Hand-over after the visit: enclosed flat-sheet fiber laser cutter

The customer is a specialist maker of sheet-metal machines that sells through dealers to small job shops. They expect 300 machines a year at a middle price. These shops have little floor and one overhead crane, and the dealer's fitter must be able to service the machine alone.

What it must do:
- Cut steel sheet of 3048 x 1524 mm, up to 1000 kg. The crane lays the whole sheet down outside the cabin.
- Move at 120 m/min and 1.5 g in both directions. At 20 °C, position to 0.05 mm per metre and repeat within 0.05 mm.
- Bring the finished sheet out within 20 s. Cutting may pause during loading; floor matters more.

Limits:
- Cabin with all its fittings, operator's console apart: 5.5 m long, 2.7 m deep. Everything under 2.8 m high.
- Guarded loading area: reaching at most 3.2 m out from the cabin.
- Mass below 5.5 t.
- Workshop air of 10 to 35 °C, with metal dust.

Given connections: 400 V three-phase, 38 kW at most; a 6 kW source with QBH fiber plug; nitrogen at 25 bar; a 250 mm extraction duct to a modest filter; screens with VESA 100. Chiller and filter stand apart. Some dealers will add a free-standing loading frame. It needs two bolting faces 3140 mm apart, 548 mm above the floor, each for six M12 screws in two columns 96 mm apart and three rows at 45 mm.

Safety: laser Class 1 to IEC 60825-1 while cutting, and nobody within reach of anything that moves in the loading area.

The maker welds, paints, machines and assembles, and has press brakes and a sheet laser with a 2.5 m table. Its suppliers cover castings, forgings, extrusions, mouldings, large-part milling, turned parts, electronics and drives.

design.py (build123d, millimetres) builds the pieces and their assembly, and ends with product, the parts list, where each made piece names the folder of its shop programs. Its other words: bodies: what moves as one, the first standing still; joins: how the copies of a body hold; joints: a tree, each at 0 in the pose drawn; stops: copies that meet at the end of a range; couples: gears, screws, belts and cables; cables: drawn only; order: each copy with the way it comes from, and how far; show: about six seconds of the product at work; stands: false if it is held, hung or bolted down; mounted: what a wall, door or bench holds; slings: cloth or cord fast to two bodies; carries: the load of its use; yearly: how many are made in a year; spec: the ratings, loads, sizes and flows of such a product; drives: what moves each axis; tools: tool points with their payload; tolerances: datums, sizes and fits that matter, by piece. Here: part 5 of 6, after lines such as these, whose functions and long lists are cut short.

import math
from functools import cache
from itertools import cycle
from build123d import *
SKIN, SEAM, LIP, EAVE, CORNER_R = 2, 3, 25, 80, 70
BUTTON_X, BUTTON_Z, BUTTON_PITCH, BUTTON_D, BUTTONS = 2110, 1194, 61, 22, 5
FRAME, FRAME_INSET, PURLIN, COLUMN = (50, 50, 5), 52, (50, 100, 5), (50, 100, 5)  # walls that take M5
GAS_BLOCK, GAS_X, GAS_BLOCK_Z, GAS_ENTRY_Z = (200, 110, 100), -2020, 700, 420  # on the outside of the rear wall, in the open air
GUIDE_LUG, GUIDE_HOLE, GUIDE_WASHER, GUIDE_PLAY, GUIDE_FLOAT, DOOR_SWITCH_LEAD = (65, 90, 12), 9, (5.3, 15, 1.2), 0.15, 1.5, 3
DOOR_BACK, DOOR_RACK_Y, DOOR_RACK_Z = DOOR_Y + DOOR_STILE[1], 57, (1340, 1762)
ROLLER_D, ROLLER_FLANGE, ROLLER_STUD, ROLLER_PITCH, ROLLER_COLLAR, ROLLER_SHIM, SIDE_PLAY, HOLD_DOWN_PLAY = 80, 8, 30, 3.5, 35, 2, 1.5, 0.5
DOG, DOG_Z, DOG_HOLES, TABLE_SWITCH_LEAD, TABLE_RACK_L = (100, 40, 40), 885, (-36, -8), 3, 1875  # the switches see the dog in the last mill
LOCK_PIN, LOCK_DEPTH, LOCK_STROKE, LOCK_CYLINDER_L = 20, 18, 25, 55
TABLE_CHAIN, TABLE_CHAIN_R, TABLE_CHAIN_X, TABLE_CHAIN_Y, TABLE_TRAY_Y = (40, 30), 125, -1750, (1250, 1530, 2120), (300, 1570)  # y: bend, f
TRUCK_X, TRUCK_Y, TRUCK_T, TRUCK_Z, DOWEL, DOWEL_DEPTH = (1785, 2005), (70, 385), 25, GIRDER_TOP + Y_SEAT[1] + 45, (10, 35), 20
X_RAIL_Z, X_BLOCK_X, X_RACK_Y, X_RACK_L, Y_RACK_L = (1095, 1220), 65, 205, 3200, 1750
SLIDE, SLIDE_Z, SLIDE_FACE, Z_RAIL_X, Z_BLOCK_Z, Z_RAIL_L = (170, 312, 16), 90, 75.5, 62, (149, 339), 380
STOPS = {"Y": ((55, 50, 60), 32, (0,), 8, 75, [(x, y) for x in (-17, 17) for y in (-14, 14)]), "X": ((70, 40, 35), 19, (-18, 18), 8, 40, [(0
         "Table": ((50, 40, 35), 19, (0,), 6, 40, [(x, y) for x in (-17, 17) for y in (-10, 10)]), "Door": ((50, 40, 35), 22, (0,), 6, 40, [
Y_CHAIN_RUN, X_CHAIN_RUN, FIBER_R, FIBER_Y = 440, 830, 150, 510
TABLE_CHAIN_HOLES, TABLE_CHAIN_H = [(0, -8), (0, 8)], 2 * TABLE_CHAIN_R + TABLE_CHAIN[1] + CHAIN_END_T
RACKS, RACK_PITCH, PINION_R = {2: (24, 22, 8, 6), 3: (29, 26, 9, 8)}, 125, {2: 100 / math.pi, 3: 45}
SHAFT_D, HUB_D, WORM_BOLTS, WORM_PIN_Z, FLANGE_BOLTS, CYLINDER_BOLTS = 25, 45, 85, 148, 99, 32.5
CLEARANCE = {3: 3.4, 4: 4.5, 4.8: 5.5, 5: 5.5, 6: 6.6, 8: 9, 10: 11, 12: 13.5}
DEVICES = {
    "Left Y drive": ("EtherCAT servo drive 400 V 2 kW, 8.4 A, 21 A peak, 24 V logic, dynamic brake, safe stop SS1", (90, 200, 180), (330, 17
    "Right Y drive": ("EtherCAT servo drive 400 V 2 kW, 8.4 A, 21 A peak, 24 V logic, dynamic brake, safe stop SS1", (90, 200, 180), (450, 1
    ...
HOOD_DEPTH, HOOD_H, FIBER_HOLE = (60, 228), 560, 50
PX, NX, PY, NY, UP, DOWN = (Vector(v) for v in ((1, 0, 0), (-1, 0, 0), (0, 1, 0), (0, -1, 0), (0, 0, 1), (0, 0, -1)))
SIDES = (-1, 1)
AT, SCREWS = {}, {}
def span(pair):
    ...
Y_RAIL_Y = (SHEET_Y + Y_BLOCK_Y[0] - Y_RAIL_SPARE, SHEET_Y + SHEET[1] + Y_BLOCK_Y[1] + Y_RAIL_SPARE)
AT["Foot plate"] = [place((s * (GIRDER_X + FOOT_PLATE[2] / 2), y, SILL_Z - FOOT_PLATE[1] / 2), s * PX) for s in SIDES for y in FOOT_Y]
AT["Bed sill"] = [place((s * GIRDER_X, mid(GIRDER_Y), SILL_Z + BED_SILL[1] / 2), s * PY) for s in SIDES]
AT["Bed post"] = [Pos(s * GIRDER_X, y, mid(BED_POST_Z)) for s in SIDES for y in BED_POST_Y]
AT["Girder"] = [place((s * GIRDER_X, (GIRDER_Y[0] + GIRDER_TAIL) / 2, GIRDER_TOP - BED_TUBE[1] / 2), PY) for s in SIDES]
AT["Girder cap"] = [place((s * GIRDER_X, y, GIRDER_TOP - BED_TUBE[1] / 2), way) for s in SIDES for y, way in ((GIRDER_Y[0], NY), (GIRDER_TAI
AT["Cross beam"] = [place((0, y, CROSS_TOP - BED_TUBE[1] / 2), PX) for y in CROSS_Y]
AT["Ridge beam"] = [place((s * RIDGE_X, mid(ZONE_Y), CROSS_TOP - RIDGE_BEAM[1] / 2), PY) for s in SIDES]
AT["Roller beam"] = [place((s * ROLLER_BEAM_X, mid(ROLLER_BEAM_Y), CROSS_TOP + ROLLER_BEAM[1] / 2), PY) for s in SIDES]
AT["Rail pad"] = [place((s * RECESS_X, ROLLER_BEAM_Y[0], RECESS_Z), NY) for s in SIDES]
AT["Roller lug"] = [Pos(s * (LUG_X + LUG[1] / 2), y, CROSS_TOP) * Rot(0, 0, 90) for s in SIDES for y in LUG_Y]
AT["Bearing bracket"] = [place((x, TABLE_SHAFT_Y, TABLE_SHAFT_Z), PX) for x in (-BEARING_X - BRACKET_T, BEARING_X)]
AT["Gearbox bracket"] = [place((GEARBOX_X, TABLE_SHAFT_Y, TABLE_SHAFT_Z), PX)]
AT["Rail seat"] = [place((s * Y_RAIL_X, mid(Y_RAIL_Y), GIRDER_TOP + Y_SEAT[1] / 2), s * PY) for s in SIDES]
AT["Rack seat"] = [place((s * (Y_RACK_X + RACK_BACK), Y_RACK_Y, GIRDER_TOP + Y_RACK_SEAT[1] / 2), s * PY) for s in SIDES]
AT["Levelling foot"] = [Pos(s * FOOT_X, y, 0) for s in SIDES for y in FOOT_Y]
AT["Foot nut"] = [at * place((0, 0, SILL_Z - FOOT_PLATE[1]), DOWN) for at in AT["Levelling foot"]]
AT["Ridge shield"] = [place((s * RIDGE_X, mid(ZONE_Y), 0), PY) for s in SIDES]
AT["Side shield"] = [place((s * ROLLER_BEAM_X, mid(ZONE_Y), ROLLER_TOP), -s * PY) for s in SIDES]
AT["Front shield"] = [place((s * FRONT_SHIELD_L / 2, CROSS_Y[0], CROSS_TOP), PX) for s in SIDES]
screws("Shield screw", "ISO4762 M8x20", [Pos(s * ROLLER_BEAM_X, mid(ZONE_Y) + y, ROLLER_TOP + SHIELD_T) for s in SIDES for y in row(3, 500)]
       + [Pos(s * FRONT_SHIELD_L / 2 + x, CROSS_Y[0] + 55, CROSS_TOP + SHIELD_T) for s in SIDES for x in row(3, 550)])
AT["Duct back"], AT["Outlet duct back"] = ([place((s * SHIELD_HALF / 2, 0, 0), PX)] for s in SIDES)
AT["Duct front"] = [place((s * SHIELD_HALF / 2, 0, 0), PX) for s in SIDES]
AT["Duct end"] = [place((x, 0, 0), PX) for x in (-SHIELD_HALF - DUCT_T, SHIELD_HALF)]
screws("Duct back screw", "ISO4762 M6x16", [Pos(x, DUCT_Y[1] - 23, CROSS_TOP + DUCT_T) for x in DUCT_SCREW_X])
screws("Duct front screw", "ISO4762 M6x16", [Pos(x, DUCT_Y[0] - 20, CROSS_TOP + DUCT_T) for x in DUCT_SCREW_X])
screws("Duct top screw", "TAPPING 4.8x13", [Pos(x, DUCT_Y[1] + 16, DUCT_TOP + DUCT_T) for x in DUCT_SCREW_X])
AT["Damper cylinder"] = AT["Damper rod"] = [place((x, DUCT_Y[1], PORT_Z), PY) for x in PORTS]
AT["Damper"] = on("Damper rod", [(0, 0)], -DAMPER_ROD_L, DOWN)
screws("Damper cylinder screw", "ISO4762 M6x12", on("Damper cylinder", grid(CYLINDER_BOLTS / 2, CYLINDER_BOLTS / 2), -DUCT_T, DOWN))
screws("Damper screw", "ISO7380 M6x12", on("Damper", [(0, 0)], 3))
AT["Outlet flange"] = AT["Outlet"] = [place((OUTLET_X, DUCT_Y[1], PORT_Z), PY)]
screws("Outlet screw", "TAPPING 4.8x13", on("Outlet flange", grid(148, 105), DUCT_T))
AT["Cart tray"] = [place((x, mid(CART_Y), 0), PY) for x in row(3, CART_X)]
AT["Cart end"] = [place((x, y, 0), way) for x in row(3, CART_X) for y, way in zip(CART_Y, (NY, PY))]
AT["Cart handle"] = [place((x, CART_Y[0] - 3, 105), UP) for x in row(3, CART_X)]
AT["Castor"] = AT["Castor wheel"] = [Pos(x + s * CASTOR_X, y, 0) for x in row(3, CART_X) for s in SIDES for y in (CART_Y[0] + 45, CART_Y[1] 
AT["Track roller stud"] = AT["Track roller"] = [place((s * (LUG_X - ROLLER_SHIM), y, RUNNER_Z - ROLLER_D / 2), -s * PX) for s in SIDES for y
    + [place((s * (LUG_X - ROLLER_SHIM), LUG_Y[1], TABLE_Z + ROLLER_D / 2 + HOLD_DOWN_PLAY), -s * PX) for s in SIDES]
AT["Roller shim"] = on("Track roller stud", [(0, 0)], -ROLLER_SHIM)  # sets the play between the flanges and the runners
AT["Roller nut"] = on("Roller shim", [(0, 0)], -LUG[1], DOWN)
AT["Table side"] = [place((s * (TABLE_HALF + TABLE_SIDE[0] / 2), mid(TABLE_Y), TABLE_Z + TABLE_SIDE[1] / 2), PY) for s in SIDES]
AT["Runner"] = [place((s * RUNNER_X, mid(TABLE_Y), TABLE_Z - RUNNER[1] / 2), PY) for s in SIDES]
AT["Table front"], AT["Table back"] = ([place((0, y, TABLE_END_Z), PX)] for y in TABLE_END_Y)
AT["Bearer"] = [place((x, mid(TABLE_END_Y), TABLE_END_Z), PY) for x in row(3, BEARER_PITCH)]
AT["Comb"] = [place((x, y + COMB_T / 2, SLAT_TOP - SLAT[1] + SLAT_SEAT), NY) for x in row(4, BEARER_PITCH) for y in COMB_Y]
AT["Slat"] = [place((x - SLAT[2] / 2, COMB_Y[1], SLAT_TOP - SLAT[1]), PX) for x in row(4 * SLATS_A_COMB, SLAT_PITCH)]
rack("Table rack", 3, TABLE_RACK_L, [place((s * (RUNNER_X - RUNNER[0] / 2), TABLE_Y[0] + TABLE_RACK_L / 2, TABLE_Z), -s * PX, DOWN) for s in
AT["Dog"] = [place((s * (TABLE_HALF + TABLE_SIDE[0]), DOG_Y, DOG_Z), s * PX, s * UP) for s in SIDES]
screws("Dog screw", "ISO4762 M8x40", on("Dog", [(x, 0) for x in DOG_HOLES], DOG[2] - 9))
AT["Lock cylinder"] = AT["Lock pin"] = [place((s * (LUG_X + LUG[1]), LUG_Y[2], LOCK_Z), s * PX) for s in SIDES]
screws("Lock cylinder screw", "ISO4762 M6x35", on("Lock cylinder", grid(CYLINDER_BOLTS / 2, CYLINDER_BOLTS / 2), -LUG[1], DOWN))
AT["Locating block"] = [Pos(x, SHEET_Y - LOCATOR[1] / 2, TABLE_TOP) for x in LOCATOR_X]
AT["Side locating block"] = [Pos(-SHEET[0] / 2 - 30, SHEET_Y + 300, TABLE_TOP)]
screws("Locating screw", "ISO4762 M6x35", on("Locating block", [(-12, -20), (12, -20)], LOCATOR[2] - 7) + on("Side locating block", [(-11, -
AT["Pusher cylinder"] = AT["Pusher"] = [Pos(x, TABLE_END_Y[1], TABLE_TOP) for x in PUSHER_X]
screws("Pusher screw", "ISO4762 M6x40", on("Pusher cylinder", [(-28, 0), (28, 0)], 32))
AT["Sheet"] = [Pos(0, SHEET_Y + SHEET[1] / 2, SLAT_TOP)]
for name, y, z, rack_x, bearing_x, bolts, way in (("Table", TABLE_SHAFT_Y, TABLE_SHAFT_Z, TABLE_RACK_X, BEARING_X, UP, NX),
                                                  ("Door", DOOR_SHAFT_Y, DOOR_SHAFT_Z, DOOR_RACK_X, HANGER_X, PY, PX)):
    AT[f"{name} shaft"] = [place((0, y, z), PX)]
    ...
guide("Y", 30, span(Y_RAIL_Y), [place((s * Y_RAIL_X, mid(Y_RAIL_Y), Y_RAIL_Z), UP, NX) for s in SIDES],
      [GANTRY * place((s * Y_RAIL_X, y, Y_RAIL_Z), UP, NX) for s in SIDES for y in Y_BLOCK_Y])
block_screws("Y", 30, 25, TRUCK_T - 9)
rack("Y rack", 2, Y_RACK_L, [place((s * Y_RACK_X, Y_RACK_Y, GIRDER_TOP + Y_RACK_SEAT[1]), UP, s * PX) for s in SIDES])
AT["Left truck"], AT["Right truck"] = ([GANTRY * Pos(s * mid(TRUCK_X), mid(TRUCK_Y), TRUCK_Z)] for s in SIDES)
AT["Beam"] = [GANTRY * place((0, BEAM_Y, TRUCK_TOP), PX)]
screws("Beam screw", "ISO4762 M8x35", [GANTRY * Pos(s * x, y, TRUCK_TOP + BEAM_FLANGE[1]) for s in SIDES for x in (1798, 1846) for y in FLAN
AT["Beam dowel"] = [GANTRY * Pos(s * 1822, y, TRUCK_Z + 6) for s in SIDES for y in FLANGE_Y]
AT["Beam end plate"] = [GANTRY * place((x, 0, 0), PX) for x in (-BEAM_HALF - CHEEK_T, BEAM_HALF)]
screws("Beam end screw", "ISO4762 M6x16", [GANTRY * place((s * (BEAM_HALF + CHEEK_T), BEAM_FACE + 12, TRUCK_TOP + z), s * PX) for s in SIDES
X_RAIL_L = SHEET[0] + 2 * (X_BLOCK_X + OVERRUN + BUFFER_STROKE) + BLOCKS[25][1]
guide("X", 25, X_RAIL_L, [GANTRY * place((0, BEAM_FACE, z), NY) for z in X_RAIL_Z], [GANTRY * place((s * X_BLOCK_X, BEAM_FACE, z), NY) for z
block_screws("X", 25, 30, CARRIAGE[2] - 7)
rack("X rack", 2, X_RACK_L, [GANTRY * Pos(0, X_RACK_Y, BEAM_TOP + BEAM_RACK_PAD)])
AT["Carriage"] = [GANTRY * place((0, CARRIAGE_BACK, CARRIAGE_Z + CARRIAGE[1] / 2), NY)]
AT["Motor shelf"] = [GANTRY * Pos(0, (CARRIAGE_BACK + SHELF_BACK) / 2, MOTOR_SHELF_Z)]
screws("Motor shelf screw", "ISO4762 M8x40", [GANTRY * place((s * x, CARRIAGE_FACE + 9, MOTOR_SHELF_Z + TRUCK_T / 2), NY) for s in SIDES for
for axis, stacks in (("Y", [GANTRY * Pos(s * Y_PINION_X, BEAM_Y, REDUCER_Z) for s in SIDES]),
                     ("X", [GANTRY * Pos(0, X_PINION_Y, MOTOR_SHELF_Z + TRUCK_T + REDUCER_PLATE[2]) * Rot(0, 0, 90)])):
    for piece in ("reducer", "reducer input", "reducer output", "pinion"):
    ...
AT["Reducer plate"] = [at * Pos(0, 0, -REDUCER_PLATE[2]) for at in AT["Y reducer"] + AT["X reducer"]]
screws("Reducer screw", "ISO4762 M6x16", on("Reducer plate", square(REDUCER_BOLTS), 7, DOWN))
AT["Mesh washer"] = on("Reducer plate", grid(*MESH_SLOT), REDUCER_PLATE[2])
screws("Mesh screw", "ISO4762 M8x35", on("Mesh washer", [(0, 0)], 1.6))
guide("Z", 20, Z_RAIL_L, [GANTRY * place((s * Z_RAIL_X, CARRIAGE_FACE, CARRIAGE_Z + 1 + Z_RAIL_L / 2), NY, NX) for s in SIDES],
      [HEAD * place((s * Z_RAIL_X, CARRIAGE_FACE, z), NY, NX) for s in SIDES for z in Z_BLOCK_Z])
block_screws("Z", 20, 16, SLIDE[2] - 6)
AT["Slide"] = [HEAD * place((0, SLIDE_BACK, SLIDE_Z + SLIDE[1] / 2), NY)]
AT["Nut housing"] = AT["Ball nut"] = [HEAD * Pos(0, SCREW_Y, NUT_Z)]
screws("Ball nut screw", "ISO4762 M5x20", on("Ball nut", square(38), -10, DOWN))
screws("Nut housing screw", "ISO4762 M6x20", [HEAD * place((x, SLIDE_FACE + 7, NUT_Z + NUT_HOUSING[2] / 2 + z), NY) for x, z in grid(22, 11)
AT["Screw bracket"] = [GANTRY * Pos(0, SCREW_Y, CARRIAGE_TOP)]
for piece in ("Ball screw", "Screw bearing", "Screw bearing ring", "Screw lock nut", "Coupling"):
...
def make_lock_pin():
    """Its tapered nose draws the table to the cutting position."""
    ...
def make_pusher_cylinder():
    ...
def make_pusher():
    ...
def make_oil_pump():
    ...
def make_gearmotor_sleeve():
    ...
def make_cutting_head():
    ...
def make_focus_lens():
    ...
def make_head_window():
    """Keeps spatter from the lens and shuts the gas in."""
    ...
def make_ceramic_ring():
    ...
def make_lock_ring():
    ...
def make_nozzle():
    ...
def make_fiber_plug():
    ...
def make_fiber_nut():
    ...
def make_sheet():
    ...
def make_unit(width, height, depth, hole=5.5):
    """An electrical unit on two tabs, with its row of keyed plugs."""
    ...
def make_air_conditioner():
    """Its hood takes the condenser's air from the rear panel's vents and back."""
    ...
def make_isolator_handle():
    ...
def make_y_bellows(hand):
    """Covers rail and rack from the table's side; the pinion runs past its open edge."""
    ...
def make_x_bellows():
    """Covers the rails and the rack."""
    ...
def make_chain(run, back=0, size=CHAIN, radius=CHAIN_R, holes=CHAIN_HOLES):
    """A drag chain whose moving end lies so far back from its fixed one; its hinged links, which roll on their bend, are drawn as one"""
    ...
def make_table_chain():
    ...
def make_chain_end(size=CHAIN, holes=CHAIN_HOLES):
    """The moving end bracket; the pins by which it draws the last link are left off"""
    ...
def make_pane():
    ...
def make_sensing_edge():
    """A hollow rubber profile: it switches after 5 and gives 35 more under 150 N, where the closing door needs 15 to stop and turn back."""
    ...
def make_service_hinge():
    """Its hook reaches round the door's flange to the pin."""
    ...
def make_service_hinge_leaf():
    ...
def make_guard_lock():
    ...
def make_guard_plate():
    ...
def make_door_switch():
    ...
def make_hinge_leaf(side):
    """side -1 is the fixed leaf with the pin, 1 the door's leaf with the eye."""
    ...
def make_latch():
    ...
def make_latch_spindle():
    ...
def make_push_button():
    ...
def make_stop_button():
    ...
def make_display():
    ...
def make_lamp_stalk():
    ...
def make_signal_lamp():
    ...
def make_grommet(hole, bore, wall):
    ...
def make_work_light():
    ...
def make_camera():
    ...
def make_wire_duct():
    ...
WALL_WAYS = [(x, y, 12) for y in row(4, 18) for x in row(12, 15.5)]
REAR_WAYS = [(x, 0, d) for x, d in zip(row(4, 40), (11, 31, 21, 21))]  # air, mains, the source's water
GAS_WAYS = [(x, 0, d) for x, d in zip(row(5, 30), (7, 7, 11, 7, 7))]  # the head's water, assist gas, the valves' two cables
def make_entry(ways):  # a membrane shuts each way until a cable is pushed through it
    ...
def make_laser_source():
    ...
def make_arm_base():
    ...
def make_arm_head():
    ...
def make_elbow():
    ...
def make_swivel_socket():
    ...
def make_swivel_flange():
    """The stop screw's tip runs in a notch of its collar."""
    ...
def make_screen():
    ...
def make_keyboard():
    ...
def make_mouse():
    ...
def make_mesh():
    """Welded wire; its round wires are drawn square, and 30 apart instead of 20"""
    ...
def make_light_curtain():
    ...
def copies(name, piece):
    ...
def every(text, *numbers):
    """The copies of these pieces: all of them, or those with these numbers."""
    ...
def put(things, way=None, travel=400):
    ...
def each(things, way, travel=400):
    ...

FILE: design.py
def fit(text, *numbers, sense=1, travel=None):
    """These copies come along their own z axis, in one step for each direction."""
    ways = {}
    for copy in every(text, *numbers):
        name, k = copy.rsplit("-", 1)
        way = tuple(round(sense * v, 4) + 0 for v in Plane(AT[name][int(k) - 1]).z_dir)
        ways.setdefault((way, travel or (SCREWS[name][3] + 15 if name in SCREWS else 100)), []).append(copy)
    return [step for (way, far), things in ways.items() for step in put(things, way, far)]


def group(name, steps, way, travel=400):
    return [{"group": name, "steps": steps}, *put([f"@{name}"], way, travel)]


def among(count, k):
    """The numbers of the kth set of so many copies."""
    return range(k * count + 1, k * count + count + 1)


def bed_steps():
    steps = put("Foot plate")
    for text in ("Bed sill", "Bed post", "Cross beam", "Girder", "Ridge beam", "Roller beam", "Roller lug, Bearing bracket, Gearbox bracket, Rail seat, Rack seat"):
        steps += put(text, UP, 900)
    steps += fit("Girder cap, Rail pad") + fit("Earth stud", 1)
    for k in range(1, len(AT["Levelling foot"]) + 1):
        steps += group(f"foot {k}", put(every("Levelling foot", k)) + put(every("Foot nut", k), UP), DOWN, 70)
    steps += each("Duct back, Outlet duct back", UP, 600) + put("Duct end", UP, 600) + fit("Duct back screw")
    steps += fit("Damper cylinder, Damper rod", travel=200) + fit("Damper cylinder screw") + fit("Damper") + fit("Damper screw")
    steps += each("Duct front", NY, 300) + fit("Duct front screw, Duct top screw")
    for k, at in enumerate(AT["Track roller"], 1):
        steps += group(f"track roller {k}", put(every("Track roller stud, Track roller", k)) + fit("Roller shim", k, sense=-1), Plane(at).z_dir, 100)
    steps += fit("Roller nut", travel=40) + shaft_steps("Table", UP) + fit("Table limit switch", travel=80) + fit("Table switch nut", travel=40) + stop_steps("Table")
    steps += put("Table tray", UP, 500) + fit("Table tray screw") + put("Table chain, Table chain end", UP, 500) + fit("Chain screw", 5, 6)
    return steps + put("Ridge shield, Side shield", UP, 900) + each("Front shield", UP, 900) + fit("Shield screw")


def shaft_steps(name, way):
    steps = put(f"{name} shaft") + fit(f"{name} gearmotor, {name} gearmotor sleeve", travel=2100)
    steps += fit(f"{name} bearing, {name} bearing ring", sense=-1, travel=250) + fit(f"{name} pinion") + fit(f"{name} pin", travel=60) + fit(f"{name} set screw", travel=20)
    return group(f"{name.lower()} drive", steps, way) + fit(f"{name} bearing screw, {name} gearmotor screw")


def stop_steps(axis):
    steps = []
    for k, at in enumerate(AT[f"{axis} stop"], 1):
        steps += group(f"{axis} stop {k}", put(every(f"{axis} stop", k)) + fit(f"{axis} buffer", *among(len(STOPS[axis][2]), k - 1)), Plane(at).z_dir, 60)
    return steps + fit(f"{axis} stop screw")


def guide_steps(axis, way, travel):
    return fit(f"{axis} rail") + fit(f"{axis} rail screw") + put(f"{axis} block", way, travel)


def reducer_steps(axis, k, plate):
    steps = put(every("Reducer plate", plate + 1)) + put(every(f"{axis} reducer, {axis} reducer input, {axis} reducer output", k), UP)
    steps += fit("Reducer screw", *among(4, plate)) + put(every(f"{axis} pinion", k), DOWN, 60)
    steps = group(f"{axis} drive {k}", steps, UP) + fit("Mesh washer", *among(4, plate), travel=20) + fit("Mesh screw", *among(4, plate))
    steps += put(every(f"{axis} motor, {axis} motor shaft", k), UP)
    return steps + fit(f"{axis} motor screw", *among(4, k - 1)) + fit(f"{axis} clamp screw", k, travel=100)


def table_steps():
    steps = put("Table front, Table back") + put("Table side", UP) + put("Runner", DOWN) + put("Bearer", UP) + put("Comb", UP) + fit("Earth stud", 2) + fit("Table rack") + fit("Table rack screw")
    steps += put("Slat, Locating block, Side locating block", UP) + fit("Locating screw") + put("Pusher cylinder, Pusher", UP) + fit("Pusher screw")
    steps = fit("Lock cylinder, Lock pin", travel=55) + fit("Lock cylinder screw") + group("table", steps, NY, 2300)
    steps[-1]["aside"] = {pin: [s * LOCK_STROKE, 0, 0] for s, pin in zip(SIDES, every("Lock pin"))}
    return steps + put("Dog", UP) + fit("Dog screw") + put("Table chain arm", UP) + fit("Table chain arm screw") + fit("Chain arm screw", 5, 6) + put("Sheet", UP)


def gantry_steps():
    steps = guide_steps("Y", NY, 1100) + stop_steps("Y") + fit("Y rack") + fit("Y rack screw")
    for k, side in enumerate(("Left", "Right")):
        truck = put(f"{side} truck") + fit("Y striker", *among(2, k)) + fit("Y striker screw", *among(8, k)) + fit("Rack oiler", k + 1)
        steps += group(f"{side.lower()} truck", truck, UP)
    # The beam is squared and screwed tight; then the dowel holes are reamed through beam and truck together, before the X rails cover the front ones.
    steps += fit("Y block screw") + put("Beam", UP) + fit("Beam screw") + fit("Beam dowel") + guide_steps("X", PX, 2100) + stop_steps("X") + fit("X rack") + fit("X rack screw")
    steps += put(every("Beam end plate", 1), NX) + put(every("Beam end plate", 2), PX) + fit("Beam end screw")
    steps += fit("X limit switch") + fit("X switch screw") + group("carriage", put("Carriage") + fit("X striker") + fit("X striker screw"), NY, 100) + fit("X block screw")
    steps += group("motor shelf", put("Motor shelf") + fit("Rack oiler", 3), UP) + fit("Motor shelf screw") + guide_steps("Z", UP, 450)
    steps += reducer_steps("Y", 1, 0) + reducer_steps("Y", 2, 1) + reducer_steps("X", 1, 2)
    slide = put("Slide") + put("Nut housing", PY) + fit("Nut housing screw") + put("Ball screw, Ball nut", DOWN) + fit("Ball nut screw")
    steps += group("slide", slide, NY) + fit("Z block screw") + put("Screw bracket", UP) + fit("Screw bracket screw") + put("Screw bearing, Screw bearing ring", UP)
    steps += each("Screw lock nut, Lantern, Z limit switch, Z switch nut", UP) + group("coupling", put("Coupling") + fit("Coupling screw"), UP)
    steps += put("Z motor, Z motor shaft", UP) + fit("Z motor screw") + put("Z stop bar", NY) + fit("Z stop screw")
    head = put("Cutting head, Focus lens, Head window") + each("Ceramic ring, Lock ring, Nozzle", DOWN, 40)
    steps += group("head", head, NY) + fit("Head screw") + each("Fiber plug, Fiber nut", UP) + fit("Height amplifier") + fit("Amplifier screw, Earth screw")
    steps += put(every("Cheek", 1), NX) + put(every("Cheek", 2), PX) + fit("Cheek screw")
    steps += put("Z cover", NY) + fit("Z cover screw") + each("X tray", PY) + fit("X tray screw") + put("X chain, X chain end", UP, 500) + fit("Chain screw", 3, 4)
    steps += put("X chain arm", UP) + fit("X chain arm screw") + fit("Chain arm screw", 3, 4) + put("X bellows", (NY + UP).normalized()) + fit("X bellows screw")
    return steps + put("Y bellows, Mirrored Y bellows", UP) + fit("Truck bellows screw, Girder bellows screw")


def frame_steps():
    steps = put("End sill")
    for things in ("Rear sill, Left outrigger, Right outrigger, Right front sill", every("Left front rail", 1), "Frame post, Left column, Right column, Cabinet post", "Cabinet rail",
                   "Left top rail, Right top rail", every("Left front rail", 2), "Rear top rail, Front purlin, Middle purlin", "Roof stay, Arm plate", "Header rail"):
        steps += put(things, UP)
    steps += put("Hanger", NY) + put("Guide lug", NY) + put("Front gutter, Rear gutter", UP) + put(every("Seam strip", *among(6, 0)), PY) + put(every("Seam strip", 7), PX)
    steps += fit("Earth stud", 3) + fit("Work light, Roof duct", travel=60) + each("Camera", DOWN, 100) + fit("Ceiling screw")
    steps = [{"group": "enclosure frame", "steps": steps}, {"put": ["@enclosure frame"], "path": [[0, 75, 0], [0, 0, 2300]]}]
    steps += fit("Frame screw", travel=90) + put("Y tray", PY, 1600) + fit("Y tray screw") + put("Y chain, Y chain end", PY, 1400) + fit("Chain screw", 1, 2)
    for k in (1, 2):
        switch = put(every("Switch plate", k)) + fit("Y limit switch", k) + fit("Y switch nut", k, k + 2)
        steps += group(f"Y switch {k}", switch, NX, 40)
    return steps + fit("Switch plate screw") + put("Y chain arm, Oil pump", UP, 200) + fit("Truck top screw") + fit("Chain arm screw", 1, 2)


def cabinet_steps():
    steps = [{"put": every("Cabinet strip"), "path": [[-100, 0, 0], [0, 0, -200], [0, 2400, 0]]}] + put("Drive plate", NY, 1300) + put("Mains plate", PY, 1300)
    steps += fit("Plate screw") + fit("Grommet, Fiber grommet", travel=20) + put("Cabinet floor", PY, 2200)
    steps += put("Laser source", PY, 1700) + fit("Source screw, Floor screw") + put("Air conditioner", PY, 600)
    steps += put(", ".join([*(name for name in DEVICES if name != "Air conditioner"), "Wire duct", "Wall entry"]), NX, 600) + fit("Device screw") + fit("Standoff", sense=-1, travel=20)
    return steps + fit("Valve board") + fit("Board screw") + fit("Door switch", travel=60) + fit("Door switch screw", travel=100)


def door_steps():
    steps = put("Door stile") + put("Door beam", NY) + put("Door mullion", NY) + put("Window bar", NY) + put("Door end skin, Door lower skin, Door upper skin", NY)
    steps += fit("Earth stud", 4) + fit("Rack nut") + put("Pane", NY) + put("Sensing edge", DOWN) + fit("Door rack") + fit("Door rack screw") + guide_steps("Door", UP, 1000)
    steps += put("Floating block", UP, 1000) + stop_steps("Door")
    return shaft_steps("Door", NY) + group("door", steps, NY) + fit("Door block washer", travel=350) + fit("Door block screw", travel=350)


def cladding_steps():
    steps = [{"group": "outlet", "steps": put("Outlet flange") + put("Outlet", PY)}, {"put": ["@outlet"], "path": [[0, 190, 0], [-80, 0, 0], [0, 400, 0]]}] + fit("Outlet screw")
    steps += group("switch panel", put("Switch panel") + fit("Isolator handle", travel=320) + fit("Handle nut", travel=300), NX)
    steps += fit("Side panel, Corner panel, Rear panel, Outlet panel, Service panel", sense=-1) + put("Cabinet eave", NX) + fit("Rear entry, Gas entry, Gas valves") + fit("Rear entry screw")
    service = put("Service door") + fit("Earth stud", 7) + put("Guard plate, Service hinge, Service hinge leaf", NX)
    steps += fit("Guard lock") + fit("Guard lock screw") + group("service door", service, PX)
    steps += [{"put": every("Service hinge screw"), "path": [[0, 100, 0], [-150, 0, 0], [0, 0, 2000]]}]
    for side in ("Left", "Right"):
        pillar = put(f"{side} pillar") + put(f"{side} pillar cap", UP) + put(f"{side} pillar foot", DOWN)
        if side == "Right":
            pillar += fit("Push button, Stop button, Display") + fit("Button nut", travel=50)
        steps += group(f"{side.lower()} pillar", pillar, NY)
    steps += put("Arm base, Arm head", UP) + [{"put": every("Arm base screw"), "path": [[0, 0, -200], [-100, 400, 0], [0, 0, 600]]}]
    steps += fit("Eave screw, Skirt screw")
    for k in (1, 2):
        door = put(every("Cabinet door", k)) + fit("Earth stud", 4 + k) + put(every("Latch, Latch spindle", k), NX) + fit("Latch nut", k)
        steps += group(f"cabinet door {k}", door, NX)
    steps += put("Hinge pin leaf, Hinge eye leaf", NX) + fit("Fixed leaf screw, Door leaf screw")
    steps += [{"put": every(name, k), "path": [[30, 0, 0], [0, s * 100, 0], [0, 0, 1300]]} for name in ("Latch tongue", "Latch screw") for k, s in enumerate(SIDES, 1)]
    apron = put("Left apron") + put("Right apron", PX) + put("Recess collar, Apron stay", PY)
    steps += group("apron", apron, NY) + fit("Apron screw") + group("middle header", put("Middle header") + put("Header strip", PY, 60), NY)
    for k, side in enumerate(("Left", "Right")):
        steps += group(f"{side.lower()} header", put(f"{side} header") + put(every("Keyhole window", k + 1), PY), NY)
    return steps + fit("Header screw") + put("Roof panel, Roof end panel", UP) + each("Roof strip", UP) + fit("Roof screw") + put("Lamp stalk, Signal lamp", UP)


def console_steps():
    out = Plane(ARM).x_dir
    steps = each("Arm tube, Elbow", out) + put("Drop tube", DOWN) + put("Swivel socket, Swivel flange", DOWN) + fit("Arm screw, Swivel stop screw")
    carrier = put("Carrier") + put("Shelf", UP, 40) + put("Mouse tray", PX) + put("Shelf stay", DOWN) + each("Ring web, Remote ring", NX)
    return steps + group("carrier", carrier, DOWN) + fit("Carrier screw") + fit("Screen") + fit("Screen screw") + put("Keyboard, Mouse", UP, 30)


def fence_steps():
    steps = put("Fence foot", UP) + put("Fence post", UP) + put("Post cap", UP) + fit("Collar nut, Curtain nut")
    steps += put("Post collar", UP, 2500) + fit("Collar screw") + fit("Floor anchor", travel=20)
    for k, at in enumerate(PANELS):
        out = Plane(at).x_dir
        panel = put(every("Mesh stile", *among(2, k))) + put(every("Mesh rail", *among(2, k)), out) + put(every("Mesh", k + 1), out)
        steps += group(f"fence panel {k + 1}", panel, -out)
    steps += fit("Mesh panel screw") + fit("Light curtain") + fit("Curtain screw")
    for k in range(3):
        cart = put(every("Cart tray", k + 1)) + fit("Cart end", *among(2, k)) + put(every("Cart handle", k + 1), NY) + put(every("Castor, Castor wheel", *among(4, k)), DOWN)
        steps += group(f"cart {k + 1}", cart, NY, 2000)
    return steps


def point(piece, k=0):
    return list(AT[piece][k].position)


def datums(piece, *places):
    """The faces and holes A, B and C that a piece is measured from, in its own coordinates."""
    return {"datums": [[round(v, 2) + 0 for v in (AT[piece][0].inverse() * at).position] for at in places]}


def under_head(screw, k):
    """A place in the hole of a screw, one diameter under its head."""
    return AT[screw][k] * Pos(0, 0, -SCREWS[screw][2])


def joint(name, kind, base, piece, axis, k=0, **words):
    """The body that a joint moves has the joint's name."""
    return {"name": name, "type": kind, "on": base, "moves": name, "at": point(piece, k), "axis": list(axis), **words}


def drive(name, text, rated, peak, speed, k=1, brake=False):
    return {"joint": name, "by": every(text, k), "rated": rated, "peak": peak, "speed": speed, "brake": brake}


def geared(follower, driver, ratio, between):
    return {"follows": follower, "drive": driver, "ratio": ratio, "between": between, "unit": True}


# Each servo stack: its name, the body that carries it, its axis and copy, the slide that it drives and the sense of its pinion.
STACKS = (("left y", "gantry", "Y", 1, "gantry", -1), ("right y", "gantry", "Y", 2, "gantry", 1), ("x", "carriage", "X", 1, "carriage", -1))
TURN_A_MM = {module: math.degrees(1 / radius) for module, radius in PINION_R.items()}
CABINET_DOORS = (("front cabinet door", "front lock", UP), ("rear cabinet door", "rear lock", DOWN))

LOCKED, UNLOCKED = ({f"table lock {k}": way for k in (1, 2)} for way in (0, LOCK_STROKE))

if __name__ == "__main__":
    assembly = Compound(children=[
        *copies("Foot plate", make_foot_plate()),  # Foot plate
        *copies("Bed sill", make_bed_sill()),  # Bed sill
        *copies("Bed post", make_bed_post()),  # Bed post
        *copies("Girder", make_girder()),  # Girder
        *copies("Girder cap", make_girder_cap()),  # Girder cap
        *copies("Cross beam", make_cross_beam()),  # Cross beam
        *copies("Ridge beam", make_ridge_beam()),  # Ridge beam
        *copies("Roller beam", make_roller_beam()),  # Roller beam
        *copies("Rail pad", make_rail_pad()),  # Rail pad
        *copies("Roller lug", make_roller_lug()),  # Roller lug
        *copies("Bearing bracket", make_bearing_bracket()),  # Bearing bracket
        *copies("Gearbox bracket", make_gearbox_bracket()),  # Gearbox bracket
        *copies("Rail seat", make_rail_seat()),  # Rail seat
        *copies("Rack seat", make_rack_seat()),  # Rack seat
        *copies("Levelling foot", make_levelling_foot()),  # Levelling foot
        *copies("Foot nut", make_nut(24, 36, 21.5)),  # Foot nut
        *copies("Ridge shield", make_ridge_shield()),  # Ridge shield
        *copies("Side shield", make_side_shield()),  # Side shield
        *copies("Front shield", make_front_shield()),  # Front shield
        *copies("Shield screw", make_screw("Shield screw")),  # Shield screw
        *copies("Duct back", make_duct_back()),  # Duct back
        *copies("Outlet duct back", make_outlet_duct_back()),  # Outlet duct back
        *copies("Duct front", make_duct_front()),  # Duct front
        *copies("Duct end", make_duct_end()),  # Duct end
        *copies("Duct back screw", make_screw("Duct back screw")),  # Duct back screw
        *copies("Duct front screw", make_screw("Duct front screw")),  # Duct front screw
        *copies("Duct top screw", make_screw("Duct top screw")),  # Duct top screw
        *copies("Damper cylinder", make_damper_cylinder()),  # Damper cylinder
        *copies("Damper rod", make_damper_rod()),  # Damper rod
        *copies("Damper", make_damper()),  # Damper
        *copies("Damper cylinder screw", make_screw("Damper cylinder screw")),  # Damper cylinder screw
        *copies("Damper screw", make_screw("Damper screw")),  # Damper screw
        *copies("Outlet flange", make_outlet_flange()),  # Outlet flange
        *copies("Outlet", make_outlet()),  # Outlet
        *copies("Outlet screw", make_screw("Outlet screw")),  # Outlet screw
        *copies("Cart tray", make_cart_tray()),  # Cart tray
        *copies("Cart end", make_cart_end()),  # Cart end
        *copies("Cart handle", make_cart_handle()),  # Cart handle
        *copies("Castor", make_castor()),  # Castor
        *copies("Castor wheel", make_castor_wheel()),  # Castor wheel
        *copies("Track roller stud", make_track_roller_stud()),  # Track roller stud
        *copies("Track roller", make_track_roller()),  # Track roller
        *copies("Roller shim", make_ring(ROLLER_COLLAR + 0.2, 52, (0, ROLLER_SHIM))),  # Roller shim
        *copies("Roller nut", make_nut(ROLLER_STUD, 46, 24)),  # Roller nut
        *copies("Table side", make_table_side()),  # Table side
        *copies("Runner", make_runner()),  # Runner
        *copies("Table front", make_table_front()),  # Table front
        *copies("Table back", make_table_back()),  # Table back
        *copies("Bearer", make_bearer()),  # Bearer
        *copies("Comb", make_comb()),  # Comb
        *copies("Slat", make_slat()),  # Slat
        *copies("Table rack", make_rack(3, TABLE_RACK_L)),  # Table rack
        *copies("Table rack screw", make_screw("Table rack screw")),  # Table rack screw
        *copies("Dog", make_dog()),  # Dog
        *copies("Dog screw", make_screw("Dog screw")),  # Dog screw
        *copies("Lock cylinder", make_lock_cylinder()),  # Lock cylinder
        *copies("Lock pin", make_lock_pin()),  # Lock pin
        *copies("Lock cylinder screw", make_screw("Lock cylinder screw")),  # Lock cylinder screw
        *copies("Locating block", make_locating_block()),  # Locating block
        *copies("Side locating block", make_side_locating_block()),  # Side locating block
        *copies("Locating screw", make_screw("Locating screw")),  # Locating screw
        *copies("Pusher cylinder", make_pusher_cylinder()),  # Pusher cylinder
        *copies("Pusher", make_pusher()),  # Pusher
        *copies("Pusher screw", make_screw("Pusher screw")),  # Pusher screw
        *copies("Sheet", make_sheet()),  # Sheet
        *copies("Table shaft", make_table_shaft()),  # Table shaft
        *copies("Table gearmotor", make_gearmotor()),  # Table gearmotor
        *copies("Table gearmotor sleeve", make_gearmotor_sleeve()),  # Table gearmotor sleeve
        *copies("Table bearing", make_flange_bearing()),  # Table bearing
        *copies("Table bearing ring", make_flange_bearing_ring()),  # Table bearing ring
        *copies("Table pinion", make_shaft_pinion()),  # Table pinion
        *copies("Table pin", make_ring(5, 8, (0, HUB_D))),  # Table pin
        *copies("Table set screw", make_set_screw()),  # Table set screw
        *copies("Table bearing screw", make_screw("Table bearing screw")),  # Table bearing screw
        *copies("Table gearmotor screw", make_screw("Table gearmotor screw")),  # Table gearmotor screw
        *copies("Door shaft", make_door_shaft()),  # Door shaft
        *copies("Door gearmotor", make_gearmotor()),  # Door gearmotor
        *copies("Door gearmotor sleeve", make_gearmotor_sleeve()),  # Door gearmotor sleeve
        *copies("Door bearing", make_flange_bearing()),  # Door bearing
        *copies("Door bearing ring", make_flange_bearing_ring()),  # Door bearing ring
        *copies("Door pinion", make_shaft_pinion()),  # Door pinion
        *copies("Door pin", make_ring(5, 8, (0, HUB_D))),  # Door pin
        *copies("Door set screw", make_set_screw()),  # Door set screw
        *copies("Door bearing screw", make_screw("Door bearing screw")),  # Door bearing screw
        *copies("Door gearmotor screw", make_screw("Door gearmotor screw")),  # Door gearmotor screw
        *copies("Y rail", make_rail(30, span(Y_RAIL_Y))),  # Y rail
        *copies("Y block", make_block(30)),  # Y block
        *copies("Y rail screw", make_screw("Y rail screw")),  # Y rail screw
        *copies("Y block screw", make_screw("Y block screw")),  # Y block screw
        *copies("Y rack", make_rack(2, Y_RACK_L)),  # Y rack
        *copies("Y rack screw", make_screw("Y rack screw")),  # Y rack screw
        *copies("Left truck", make_left_truck()),  # Left truck
        *copies("Right truck", make_right_truck()),  # Right truck
        *copies("Beam", make_beam()),  # Beam
        *copies("Beam screw", make_screw("Beam screw")),  # Beam screw
        *copies("Beam dowel", make_pin(*DOWEL)),  # Beam dowel
        *copies("Beam end plate", make_beam_end_plate()),  # Beam end plate
        *copies("Beam end screw", make_screw("Beam end screw")),  # Beam end screw
        *copies("X rail", make_rail(25, X_RAIL_L)),  # X rail
        *copies("X block", make_block(25)),  # X block
        *copies("X rail screw", make_screw("X rail screw")),  # X rail screw
        *copies("X block screw", make_screw("X block screw")),  # X block screw
        *copies("X rack", make_rack(2, X_RACK_L)),  # X rack
        *copies("X rack screw", make_screw("X rack screw")),  # X rack screw
        *copies("Carriage", make_carriage()),  # Carriage
        *copies("Motor shelf", make_motor_shelf()),  # Motor shelf
        *copies("Motor shelf screw", make_screw("Motor shelf screw")),  # Motor shelf screw
        *copies("Y reducer", make_reducer("Y")),  # Y reducer
        *copies("Y reducer input", make_reducer_input("Y")),  # Y reducer input
        *copies("Y reducer output", make_reducer_output()),  # Y reducer output
        *copies("Y pinion", make_servo_pinion()),  # Y pinion
        *copies("Y motor", make_servo("Y")),  # Y motor
        *copies("Y motor shaft", make_servo_shaft("Y")),  # Y motor shaft
        *copies("Y clamp screw", make_screw("Y clamp screw")),  # Y clamp screw
        *copies("Y motor screw", make_screw("Y motor screw")),  # Y motor screw
        *copies("X reducer", make_reducer("X")),  # X reducer
        *copies("X reducer input", make_reducer_input("X")),  # X reducer input
        *copies("X reducer output", make_reducer_output()),  # X reducer output
        *copies("X pinion", make_servo_pinion()),  # X pinion
        *copies("X motor", make_servo("X")),  # X motor
        *copies("X motor shaft", make_servo_shaft("X")),  # X motor shaft
        *copies("X clamp screw", make_screw("X clamp screw")),  # X clamp screw
        *copies("X motor screw", make_screw("X motor screw")),  # X motor screw
        *copies("Reducer plate", make_reducer_plate()),  # Reducer plate
        *copies("Reducer screw", make_screw("Reducer screw")),  # Reducer screw
        *copies("Mesh washer", make_ring(8.4, 16, (0, 1.6))),  # Mesh washer
        *copies("Mesh screw", make_screw("Mesh screw")),  # Mesh screw
        *copies("Z rail", make_rail(20, Z_RAIL_L)),  # Z rail
        *copies("Z block", make_block(20)),  # Z block
        *copies("Z rail screw", make_screw("Z rail screw")),  # Z rail screw
        *copies("Z block screw", make_screw("Z block screw")),  # Z block screw
        *copies("Slide", make_slide()),  # Slide
        *copies("Nut housing", make_nut_housing()),  # Nut housing
        *copies("Ball nut", make_ball_nut()),  # Ball nut
        *copies("Ball nut screw", make_screw("Ball nut screw")),  # Ball nut screw
        *copies("Nut housing screw", make_screw("Nut housing screw")),  # Nut housing screw
        *copies("Screw bracket", make_screw_bracket()),  # Screw bracket
        *copies("Ball screw", make_ball_screw()),  # Ball screw
        *copies("Screw bearing", make_ring(20.04, 28, (-13, 3))),  # Screw bearing
        *copies("Screw bearing ring", make_ring(12, 20, (-13, 3))),  # Screw bearing ring
        *copies("Screw lock nut", make_ring(12, 19, (3, 11))),  # Screw lock nut
        *copies("Coupling", make_coupling()),  # Coupling
        *copies("Lantern", make_lantern()),  # Lantern
        *copies("Coupling screw", make_screw("Coupling screw")),  # Coupling screw
        *copies("Z motor", make_servo("Z")),  # Z motor
        *copies("Z motor shaft", make_servo_shaft("Z")),  # Z motor shaft
        *copies("Z motor screw", make_screw("Z motor screw")),  # Z motor screw
        *copies("Screw bracket screw", make_screw("Screw bracket screw")),  # Screw bracket screw
        *copies("Z stop bar", make_z_stop_bar()),  # Z stop bar
        *copies("Z stop screw", make_screw("Z stop screw")),  # Z stop screw
        *copies("Cutting head", make_cutting_head()),  # Cutting head
        *copies("Focus lens", make_focus_lens()),  # Focus lens
        *copies("Head window", make_head_window()),  # Head window
        *copies("Ceramic ring", make_ceramic_ring()),  # Ceramic ring
        *copies("Lock ring", make_lock_ring()),  # Lock ring
        *copies("Nozzle", make_nozzle()),  # Nozzle
        *copies("Fiber plug", make_fiber_plug()),  # Fiber plug
        *copies("Fiber nut", make_fiber_nut()),  # Fiber nut
        *copies("Head screw", make_screw("Head screw")),  # Head screw
        *copies("Earth screw", make_screw("Earth screw")),  # Earth screw
        *copies("Height amplifier", make_unit(34, 58, 36, CLEARANCE[4])),  # Height amplifier
        *copies("Amplifier screw", make_screw("Amplifier screw")),  # Amplifier screw
        *copies("Cheek", make_cheek()),  # Cheek
        *copies("Cheek screw", make_screw("Cheek screw")),  # Cheek screw
        *copies("Z cover", make_z_cover()),  # Z cover
        *copies("Z cover screw", make_screw("Z cover screw")),  # Z cover screw
        *copies("Y bellows", make_y_bellows(1)),  # Y bellows
        *copies("Mirrored Y bellows", make_y_bellows(-1)),  # Mirrored Y bellows
        *copies("Truck bellows screw", make_screw("Truck bellows screw")),  # Truck bellows screw
        *copies("Girder bellows screw", make_screw("Girder bellows screw")),  # Girder bellows screw
        *copies("X bellows", make_x_bellows()),  # X bellows
        *copies("X bellows screw", make_screw("X bellows screw")),  # X bellows screw
        *copies("Y tray", make_y_tray()),  # Y tray
        *copies("Y tray screw", make_screw("Y tray screw")),  # Y tray screw
        *copies("X tray", make_x_tray()),  # X tray
        *copies("X tray screw", make_screw("X tray screw")),  # X tray screw
        *copies("Y chain", make_chain(Y_CHAIN_RUN)),  # Y chain
        *copies("X chain", make_chain(X_CHAIN_RUN)),  # X chain
        *copies("Chain screw", make_screw("Chain screw")),  # Chain screw
        *copies("Y chain end", make_chain_end()),  # Y chain end
        *copies("X chain end", make_chain_end()),  # X chain end
        *copies("Chain arm screw", make_screw("Chain arm screw")),  # Chain arm screw
        *copies("Y chain arm", make_y_chain_arm()),  # Y chain arm
        *copies("Oil pump", make_oil_pump()),  # Oil pump
        *copies("Truck top screw", make_screw("Truck top screw")),  # Truck top screw
        *copies("X chain arm", make_x_chain_arm()),  # X chain arm
        *copies("X chain arm screw", make_screw("X chain arm screw")),  # X chain arm screw
        *copies("Table tray", make_table_tray()),  # Table tray
        *copies("Table tray screw", make_screw("Table tray screw")),  # Table tray screw
        *copies("Table chain", make_table_chain()),  # Table chain
        *copies("Table chain end", make_chain_end(TABLE_CHAIN, TABLE_CHAIN_HOLES)),  # Table chain end
        *copies("Table chain arm", make_table_chain_arm()),  # Table chain arm
        *copies("Table chain arm screw", make_screw("Table chain arm screw")),  # Table chain arm screw
        *copies("Rack oiler", make_rack_oiler()),  # Rack oiler
        *copies("Y striker", make_y_striker()),  # Y striker
        *copies("Y striker screw", make_screw("Y striker screw")),  # Y striker screw
        *copies("X striker", make_x_striker()),  # X striker
        *copies("X striker screw", make_screw("X striker screw")),  # X striker screw
        *copies("Y stop", make_y_stop()),  # Y stop
        *copies("X stop", make_x_stop()),  # X stop
        *copies("Table stop", make_table_stop()),  # Table stop
        *copies("Door stop", make_door_stop()),  # Door stop
        *copies("Y stop screw", make_screw("Y stop screw")),  # Y stop screw
        *copies("Y buffer", make_buffer("Y")),  # Y buffer
        *copies("Y limit switch", make_limit_switch()),  # Y limit switch
        *copies("Y switch nut", make_nut(8, 13, 4)),  # Y switch nut
        *copies("Switch plate", make_switch_plate()),  # Switch plate
        *copies("Switch plate screw", make_screw("Switch plate screw")),  # Switch plate screw
        *copies("X stop screw", make_screw("X stop screw")),  # X stop screw
        *copies("X buffer", make_buffer("X")),  # X buffer
        *copies("X limit switch", make_x_limit_switch()),  # X limit switch
        *copies("X switch screw", make_screw("X switch screw")),  # X switch screw
        *copies("Table stop screw", make_screw("Table stop screw")),  # Table stop screw
        *copies("Table buffer", make_buffer("Table")),  # Table buffer
        *copies("Table limit switch", make_limit_switch()),  # Table limit switch
        *copies("Table switch nut", make_nut(8, 13, 4)),  # Table switch nut
        *copies("Door stop screw", make_screw("Door stop screw")),  # Door stop screw
        *copies("Door buffer", make_buffer("Door")),  # Door buffer
        *copies("Z limit switch", make_limit_switch()),  # Z limit switch
        *copies("Z switch nut", make_nut(8, 13, 4)),  # Z switch nut
        *copies("End sill", make_end_sill()),  # End sill
        *copies("Rear sill", make_rear_sill()),  # Rear sill
        *copies("Left front rail", make_left_front_rail()),  # Left front rail
        *copies("Right front sill", make_right_front_sill()),  # Right front sill
        *copies("Left outrigger", make_left_outrigger()),  # Left outrigger
        *copies("Right outrigger", make_right_outrigger()),  # Right outrigger
        *copies("Frame post", make_frame_post()),  # Frame post
        *copies("Left column", make_left_column()),  # Left column
        *copies("Right column", make_right_column()),  # Right column
        *copies("Cabinet post", make_cabinet_post()),  # Cabinet post
        *copies("Cabinet rail", make_cabinet_rail()),  # Cabinet rail
        *copies("Left top rail", make_left_top_rail()),  # Left top rail
        *copies("Right top rail", make_right_top_rail()),  # Right top rail
        *copies("Rear top rail", make_rear_top_rail()),  # Rear top rail
        *copies("Front purlin", make_front_purlin()),  # Front purlin
        *copies("Middle purlin", make_middle_purlin()),  # Middle purlin
        *copies("Roof stay", make_roof_stay()),  # Roof stay
        *copies("Header rail", make_header_rail()),  # Header rail
        *copies("Arm plate", make_arm_plate()),  # Arm plate
        *copies("Hanger", make_hanger()),  # Hanger
        *copies("Guide lug", make_guide_lug()),  # Guide lug
        *copies("Seam strip", make_seam_strip()),  # Seam strip
        *copies("Front gutter", make_front_gutter()),  # Front gutter
        *copies("Rear gutter", make_rear_gutter()),  # Rear gutter
        *copies("Frame screw", make_screw("Frame screw")),  # Frame screw
        *copies("Door stile", make_door_stile()),  # Door stile
        *copies("Door beam", make_door_beam()),  # Door beam
        *copies("Door mullion", make_door_mullion()),  # Door mullion
        *copies("Window bar", make_window_bar()),  # Window bar
        *copies("Door end skin", make_door_end_skin()),  # Door end skin
        *copies("Door lower skin", make_door_lower_skin()),  # Door lower skin
        *copies("Door upper skin", make_door_upper_skin()),  # Door upper skin
        *copies("Pane", make_pane()),  # Pane
        *copies("Sensing edge", make_sensing_edge()),  # Sensing edge
        *copies("Door rail", make_rail(20, span(DOOR_RAIL_Z))),  # Door rail
        *copies("Door block", make_block(20, GUIDE_PLAY)),  # Door block
        *copies("Floating block", make_block(20, GUIDE_PLAY, GUIDE_FLOAT)),  # Floating block
        *copies("Door block washer", make_ring(*GUIDE_WASHER[:2], (0, GUIDE_WASHER[2]))),  # Door block washer
        *copies("Door rail screw", make_screw("Door rail screw")),  # Door rail screw
        *copies("Door block screw", make_screw("Door block screw")),  # Door block screw
        *copies("Door rack", make_rack(3, span(DOOR_RACK_Z))),  # Door rack
        *copies("Door rack screw", make_screw("Door rack screw")),  # Door rack screw
        *copies("Rack nut", make_rivet_nut(8)),  # Rack nut
        *copies("Door switch", make_door_switch()),  # Door switch
        *copies("Door switch screw", make_screw("Door switch screw")),  # Door switch screw
        *copies("Side panel", make_side_panel()),  # Side panel
        *copies("Service door", make_service_door()),  # Service door
        *copies("Service hinge", make_service_hinge()),  # Service hinge
        *copies("Service hinge leaf", make_service_hinge_leaf()),  # Service hinge leaf
        *copies("Service hinge screw", make_screw("Service hinge screw")),  # Service hinge screw
        *copies("Guard lock", make_guard_lock()),  # Guard lock
        *copies("Guard plate", make_guard_plate()),  # Guard plate
        *copies("Guard lock screw", make_screw("Guard lock screw")),  # Guard lock screw
        *copies("Switch panel", make_switch_panel()),  # Switch panel
        *copies("Corner panel", make_corner_panel()),  # Corner panel
        *copies("Service panel", make_service_panel()),  # Service panel
        *copies("Outlet panel", make_outlet_panel()),  # Outlet panel
        *copies("Rear panel", make_rear_panel()),  # Rear panel
        *copies("Left pillar", make_left_pillar()),  # Left pillar
        *copies("Left pillar cap", make_left_pillar_cap()),  # Left pillar cap
        *copies("Left pillar foot", make_left_pillar_foot()),  # Left pillar foot
        *copies("Right pillar", make_right_pillar()),  # Right pillar
        *copies("Right pillar cap", make_right_pillar_cap()),  # Right pillar cap
        *copies("Right pillar foot", make_right_pillar_foot()),  # Right pillar foot
        *copies("Cabinet eave", make_cabinet_eave()),  # Cabinet eave
        *copies("Cabinet door", make_cabinet_door()),  # Cabinet door
        *copies("Hinge pin leaf", make_hinge_leaf(-1)),  # Hinge pin leaf
        *copies("Hinge eye leaf", make_hinge_leaf(1)),  # Hinge eye leaf
        *copies("Latch", make_latch()),  # Latch
        *copies("Latch spindle", make_latch_spindle()),  # Latch spindle
        *copies("Latch nut", make_nut(BUTTON_D, 27, 6)),  # Latch nut
        *copies("Latch tongue", make_latch_tongue()),  # Latch tongue
        *copies("Latch screw", make_screw("Latch screw")),  # Latch screw
        *copies("Fixed leaf screw", make_screw("Fixed leaf screw")),  # Fixed leaf screw
        *copies("Door leaf screw", make_screw("Door leaf screw")),  # Door leaf screw
        *copies("Eave screw", make_screw("Eave screw")),  # Eave screw
        *copies("Skirt screw", make_screw("Skirt screw")),  # Skirt screw
        *copies("Roof panel", make_roof_panel()),  # Roof panel
        *copies("Roof end panel", make_roof_end_panel()),  # Roof end panel
        *copies("Roof strip", make_roof_strip()),  # Roof strip
        *copies("Roof screw", make_screw("Roof screw")),  # Roof screw
        *copies("Left header", make_left_header()),  # Left header
        *copies("Middle header", make_middle_header()),  # Middle header
        *copies("Right header", make_right_header()),  # Right header
        *copies("Header screw", make_screw("Header screw")),  # Header screw
        *copies("Header strip", make_header_strip()),  # Header strip
        *copies("Keyhole window", make_keyhole_window()),  # Keyhole window
        *copies("Left apron", make_left_apron()),  # Left apron
        *copies("Right apron", make_right_apron()),  # Right apron
        *copies("Recess collar", make_recess_collar()),  # Recess collar
        *copies("Apron stay", make_apron_stay()),  # Apron stay
        *copies("Apron screw", make_screw("Apron screw")),  # Apron screw
        *copies("Push button", make_push_button()),  # Push button
        *copies("Stop button", make_stop_button()),  # Stop button
        *copies("Display", make_display()),  # Display
        *copies("Button nut", make_nut(BUTTON_D, 27, 6)),  # Button nut
        *copies("Signal lamp", make_signal_lamp()),  # Signal lamp
        *copies("Lamp stalk", make_lamp_stalk()),  # Lamp stalk
        *copies("Grommet", make_grommet(14, 4, FRAME[2])),  # Grommet
        *copies("Work light", make_work_light()),  # Work light
        *copies("Camera", make_camera()),  # Camera
        *copies("Roof duct", make_wire_duct()),  # Roof duct
        *copies("Ceiling screw", make_screw("Ceiling screw")),  # Ceiling screw
        *copies("Drive plate", make_drive_plate()),  # Drive plate
        *copies("Mains plate", make_mains_plate()),  # Mains plate
        *copies("Cabinet strip", make_cabinet_strip()),  # Cabinet strip
        *copies("Plate screw", make_screw("Plate screw")),  # Plate screw
        *copies("Left Y drive", make_unit(*DEVICES["Left Y drive"][1])),  # Left Y drive
        *copies("Right Y drive", make_unit(*DEVICES["Right Y drive"][1])),  # Right Y drive
        *copies("X drive", make_unit(*DEVICES["X drive"][1])),  # X drive
        *copies("Z drive", make_unit(*DEVICES["Z drive"][1])),  # Z drive
        *copies("Height controller", make_unit(*DEVICES["Height controller"][1])),  # Height controller
        *copies("Computer", make_unit(*DEVICES["Computer"][1])),  # Computer
        *copies("Bus terminal", make_unit(*DEVICES["Bus terminal"][1])),  # Bus terminal
        *copies("Safety controller", make_unit(*DEVICES["Safety controller"][1])),  # Safety controller
        *copies("Power supply", make_unit(*DEVICES["Power supply"][1])),  # Power supply
        *copies("Gas valves", make_unit(*GAS_BLOCK)),  # Gas valves
        *copies("Dump valve", make_unit(*DEVICES["Dump valve"][1])),  # Dump valve
        *copies("Air valves", make_unit(*DEVICES["Air valves"][1])),  # Air valves
        *copies("Isolator", make_unit(*DEVICES["Isolator"][1])),  # Isolator
        *copies("Mains filter", make_unit(*DEVICES["Mains filter"][1])),  # Mains filter
        *copies("Breakers", make_unit(*DEVICES["Breakers"][1])),  # Breakers
        *copies("Contactors", make_unit(*DEVICES["Contactors"][1])),  # Contactors
        *copies("Drive breakers", make_unit(*DEVICES["Drive breakers"][1])),  # Drive breakers
        *copies("Door starter", make_unit(*DEVICES["Door starter"][1])),  # Door starter
        *copies("Table starter", make_unit(*DEVICES["Table starter"][1])),  # Table starter
        *copies("Terminals", make_unit(*DEVICES["Terminals"][1])),  # Terminals
        *copies("Air conditioner", make_air_conditioner()),  # Air conditioner
        *copies("Wire duct", make_wire_duct()),  # Wire duct
        *copies("Wall entry", make_entry(WALL_WAYS)),  # Wall entry
        *copies("Rear entry", make_entry(REAR_WAYS)),  # Rear entry
        *copies("Gas entry", make_entry(GAS_WAYS)),  # Gas entry
        *copies("Device screw", make_screw("Device screw")),  # Device screw
        *copies("Rear entry screw", make_screw("Rear entry screw")),  # Rear entry screw
        *copies("Valve board", make_valve_board()),  # Valve board
        *copies("Standoff", make_standoff()),  # Standoff
        *copies("Board screw", make_screw("Board screw")),  # Board screw
        *copies("Cabinet floor", make_cabinet_floor()),  # Cabinet floor
        *copies("Laser source", make_laser_source()),  # Laser source
        *copies("Source screw", make_screw("Source screw")),  # Source screw
        *copies("Floor screw", make_screw("Floor screw")),  # Floor screw
        *copies("Fiber grommet", make_grommet(FIBER_HOLE, 13, SKIN)),  # Fiber grommet
        *copies("Isolator handle", make_isolator_handle()),  # Isolator handle
        *copies("Handle nut", make_nut(BUTTON_D, 27, 6)),  # Handle nut
        *copies("Earth stud", make_earth_stud()),  # Earth stud
        *copies("Arm base", make_arm_base()),  # Arm base
        *copies("Arm head", make_arm_head()),  # Arm head
        *copies("Arm base screw", make_screw("Arm base screw")),  # Arm base screw
        *copies("Arm tube", make_arm_tube()),  # Arm tube
        *copies("Elbow", make_elbow()),  # Elbow
        *copies("Drop tube", make_drop_tube()),  # Drop tube
        *copies("Swivel socket", make_swivel_socket()),  # Swivel socket
        *copies("Swivel flange", make_swivel_flange()),  # Swivel flange
        *copies("Arm screw", make_screw("Arm screw")),  # Arm screw
        *copies("Swivel stop screw", make_screw("Swivel stop screw")),  # Swivel stop screw
        *copies("Carrier", make_carrier()),  # Carrier
        *copies("Carrier screw", make_screw("Carrier screw")),  # Carrier screw
        *copies("Screen", make_screen()),  # Screen
        *copies("Screen screw", make_screw("Screen screw")),  # Screen screw
        *copies("Shelf", make_shelf()),  # Shelf
        *copies("Mouse tray", make_mouse_tray()),  # Mouse tray
        *copies("Shelf stay", make_shelf_stay()),  # Shelf stay
        *copies("Ring web", make_ring_web()),  # Ring web
        *copies("Remote ring", make_remote_ring()),  # Remote ring
        *copies("Keyboard", make_keyboard()),  # Keyboard
        *copies("Mouse", make_mouse()),  # Mouse
        *copies("Fence foot", make_fence_foot()),  # Fence foot
        *copies("Fence post", make_fence_post()),  # Fence post
        *copies("Post cap", make_post_cap()),  # Post cap
        *copies("Post collar", make_post_collar()),  # Post collar
        *copies("Collar screw", make_screw("Collar screw")),  # Collar screw
        *copies("Collar nut", make_rivet_nut(6)),  # Collar nut
        *copies("Floor anchor", make_floor_anchor()),  # Floor anchor
        *copies("Mesh stile", make_mesh_stile()),  # Mesh stile
        *copies("Mesh rail", make_mesh_rail()),  # Mesh rail
        *copies("Mesh", make_mesh()),  # Mesh
        *copies("Mesh panel screw", make_screw("Mesh panel screw")),  # Mesh panel screw
        *copies("Light curtain", make_light_curtain()),  # Light curtain
        *copies("Curtain nut", make_rivet_nut(5)),  # Curtain nut
        *copies("Curtain screw", make_screw("Curtain screw")),  # Curtain screw
    ])

product = {
    "name": "Enclosed fiber laser cutting machine, 3048 x 1524",
    "yearly": 300,
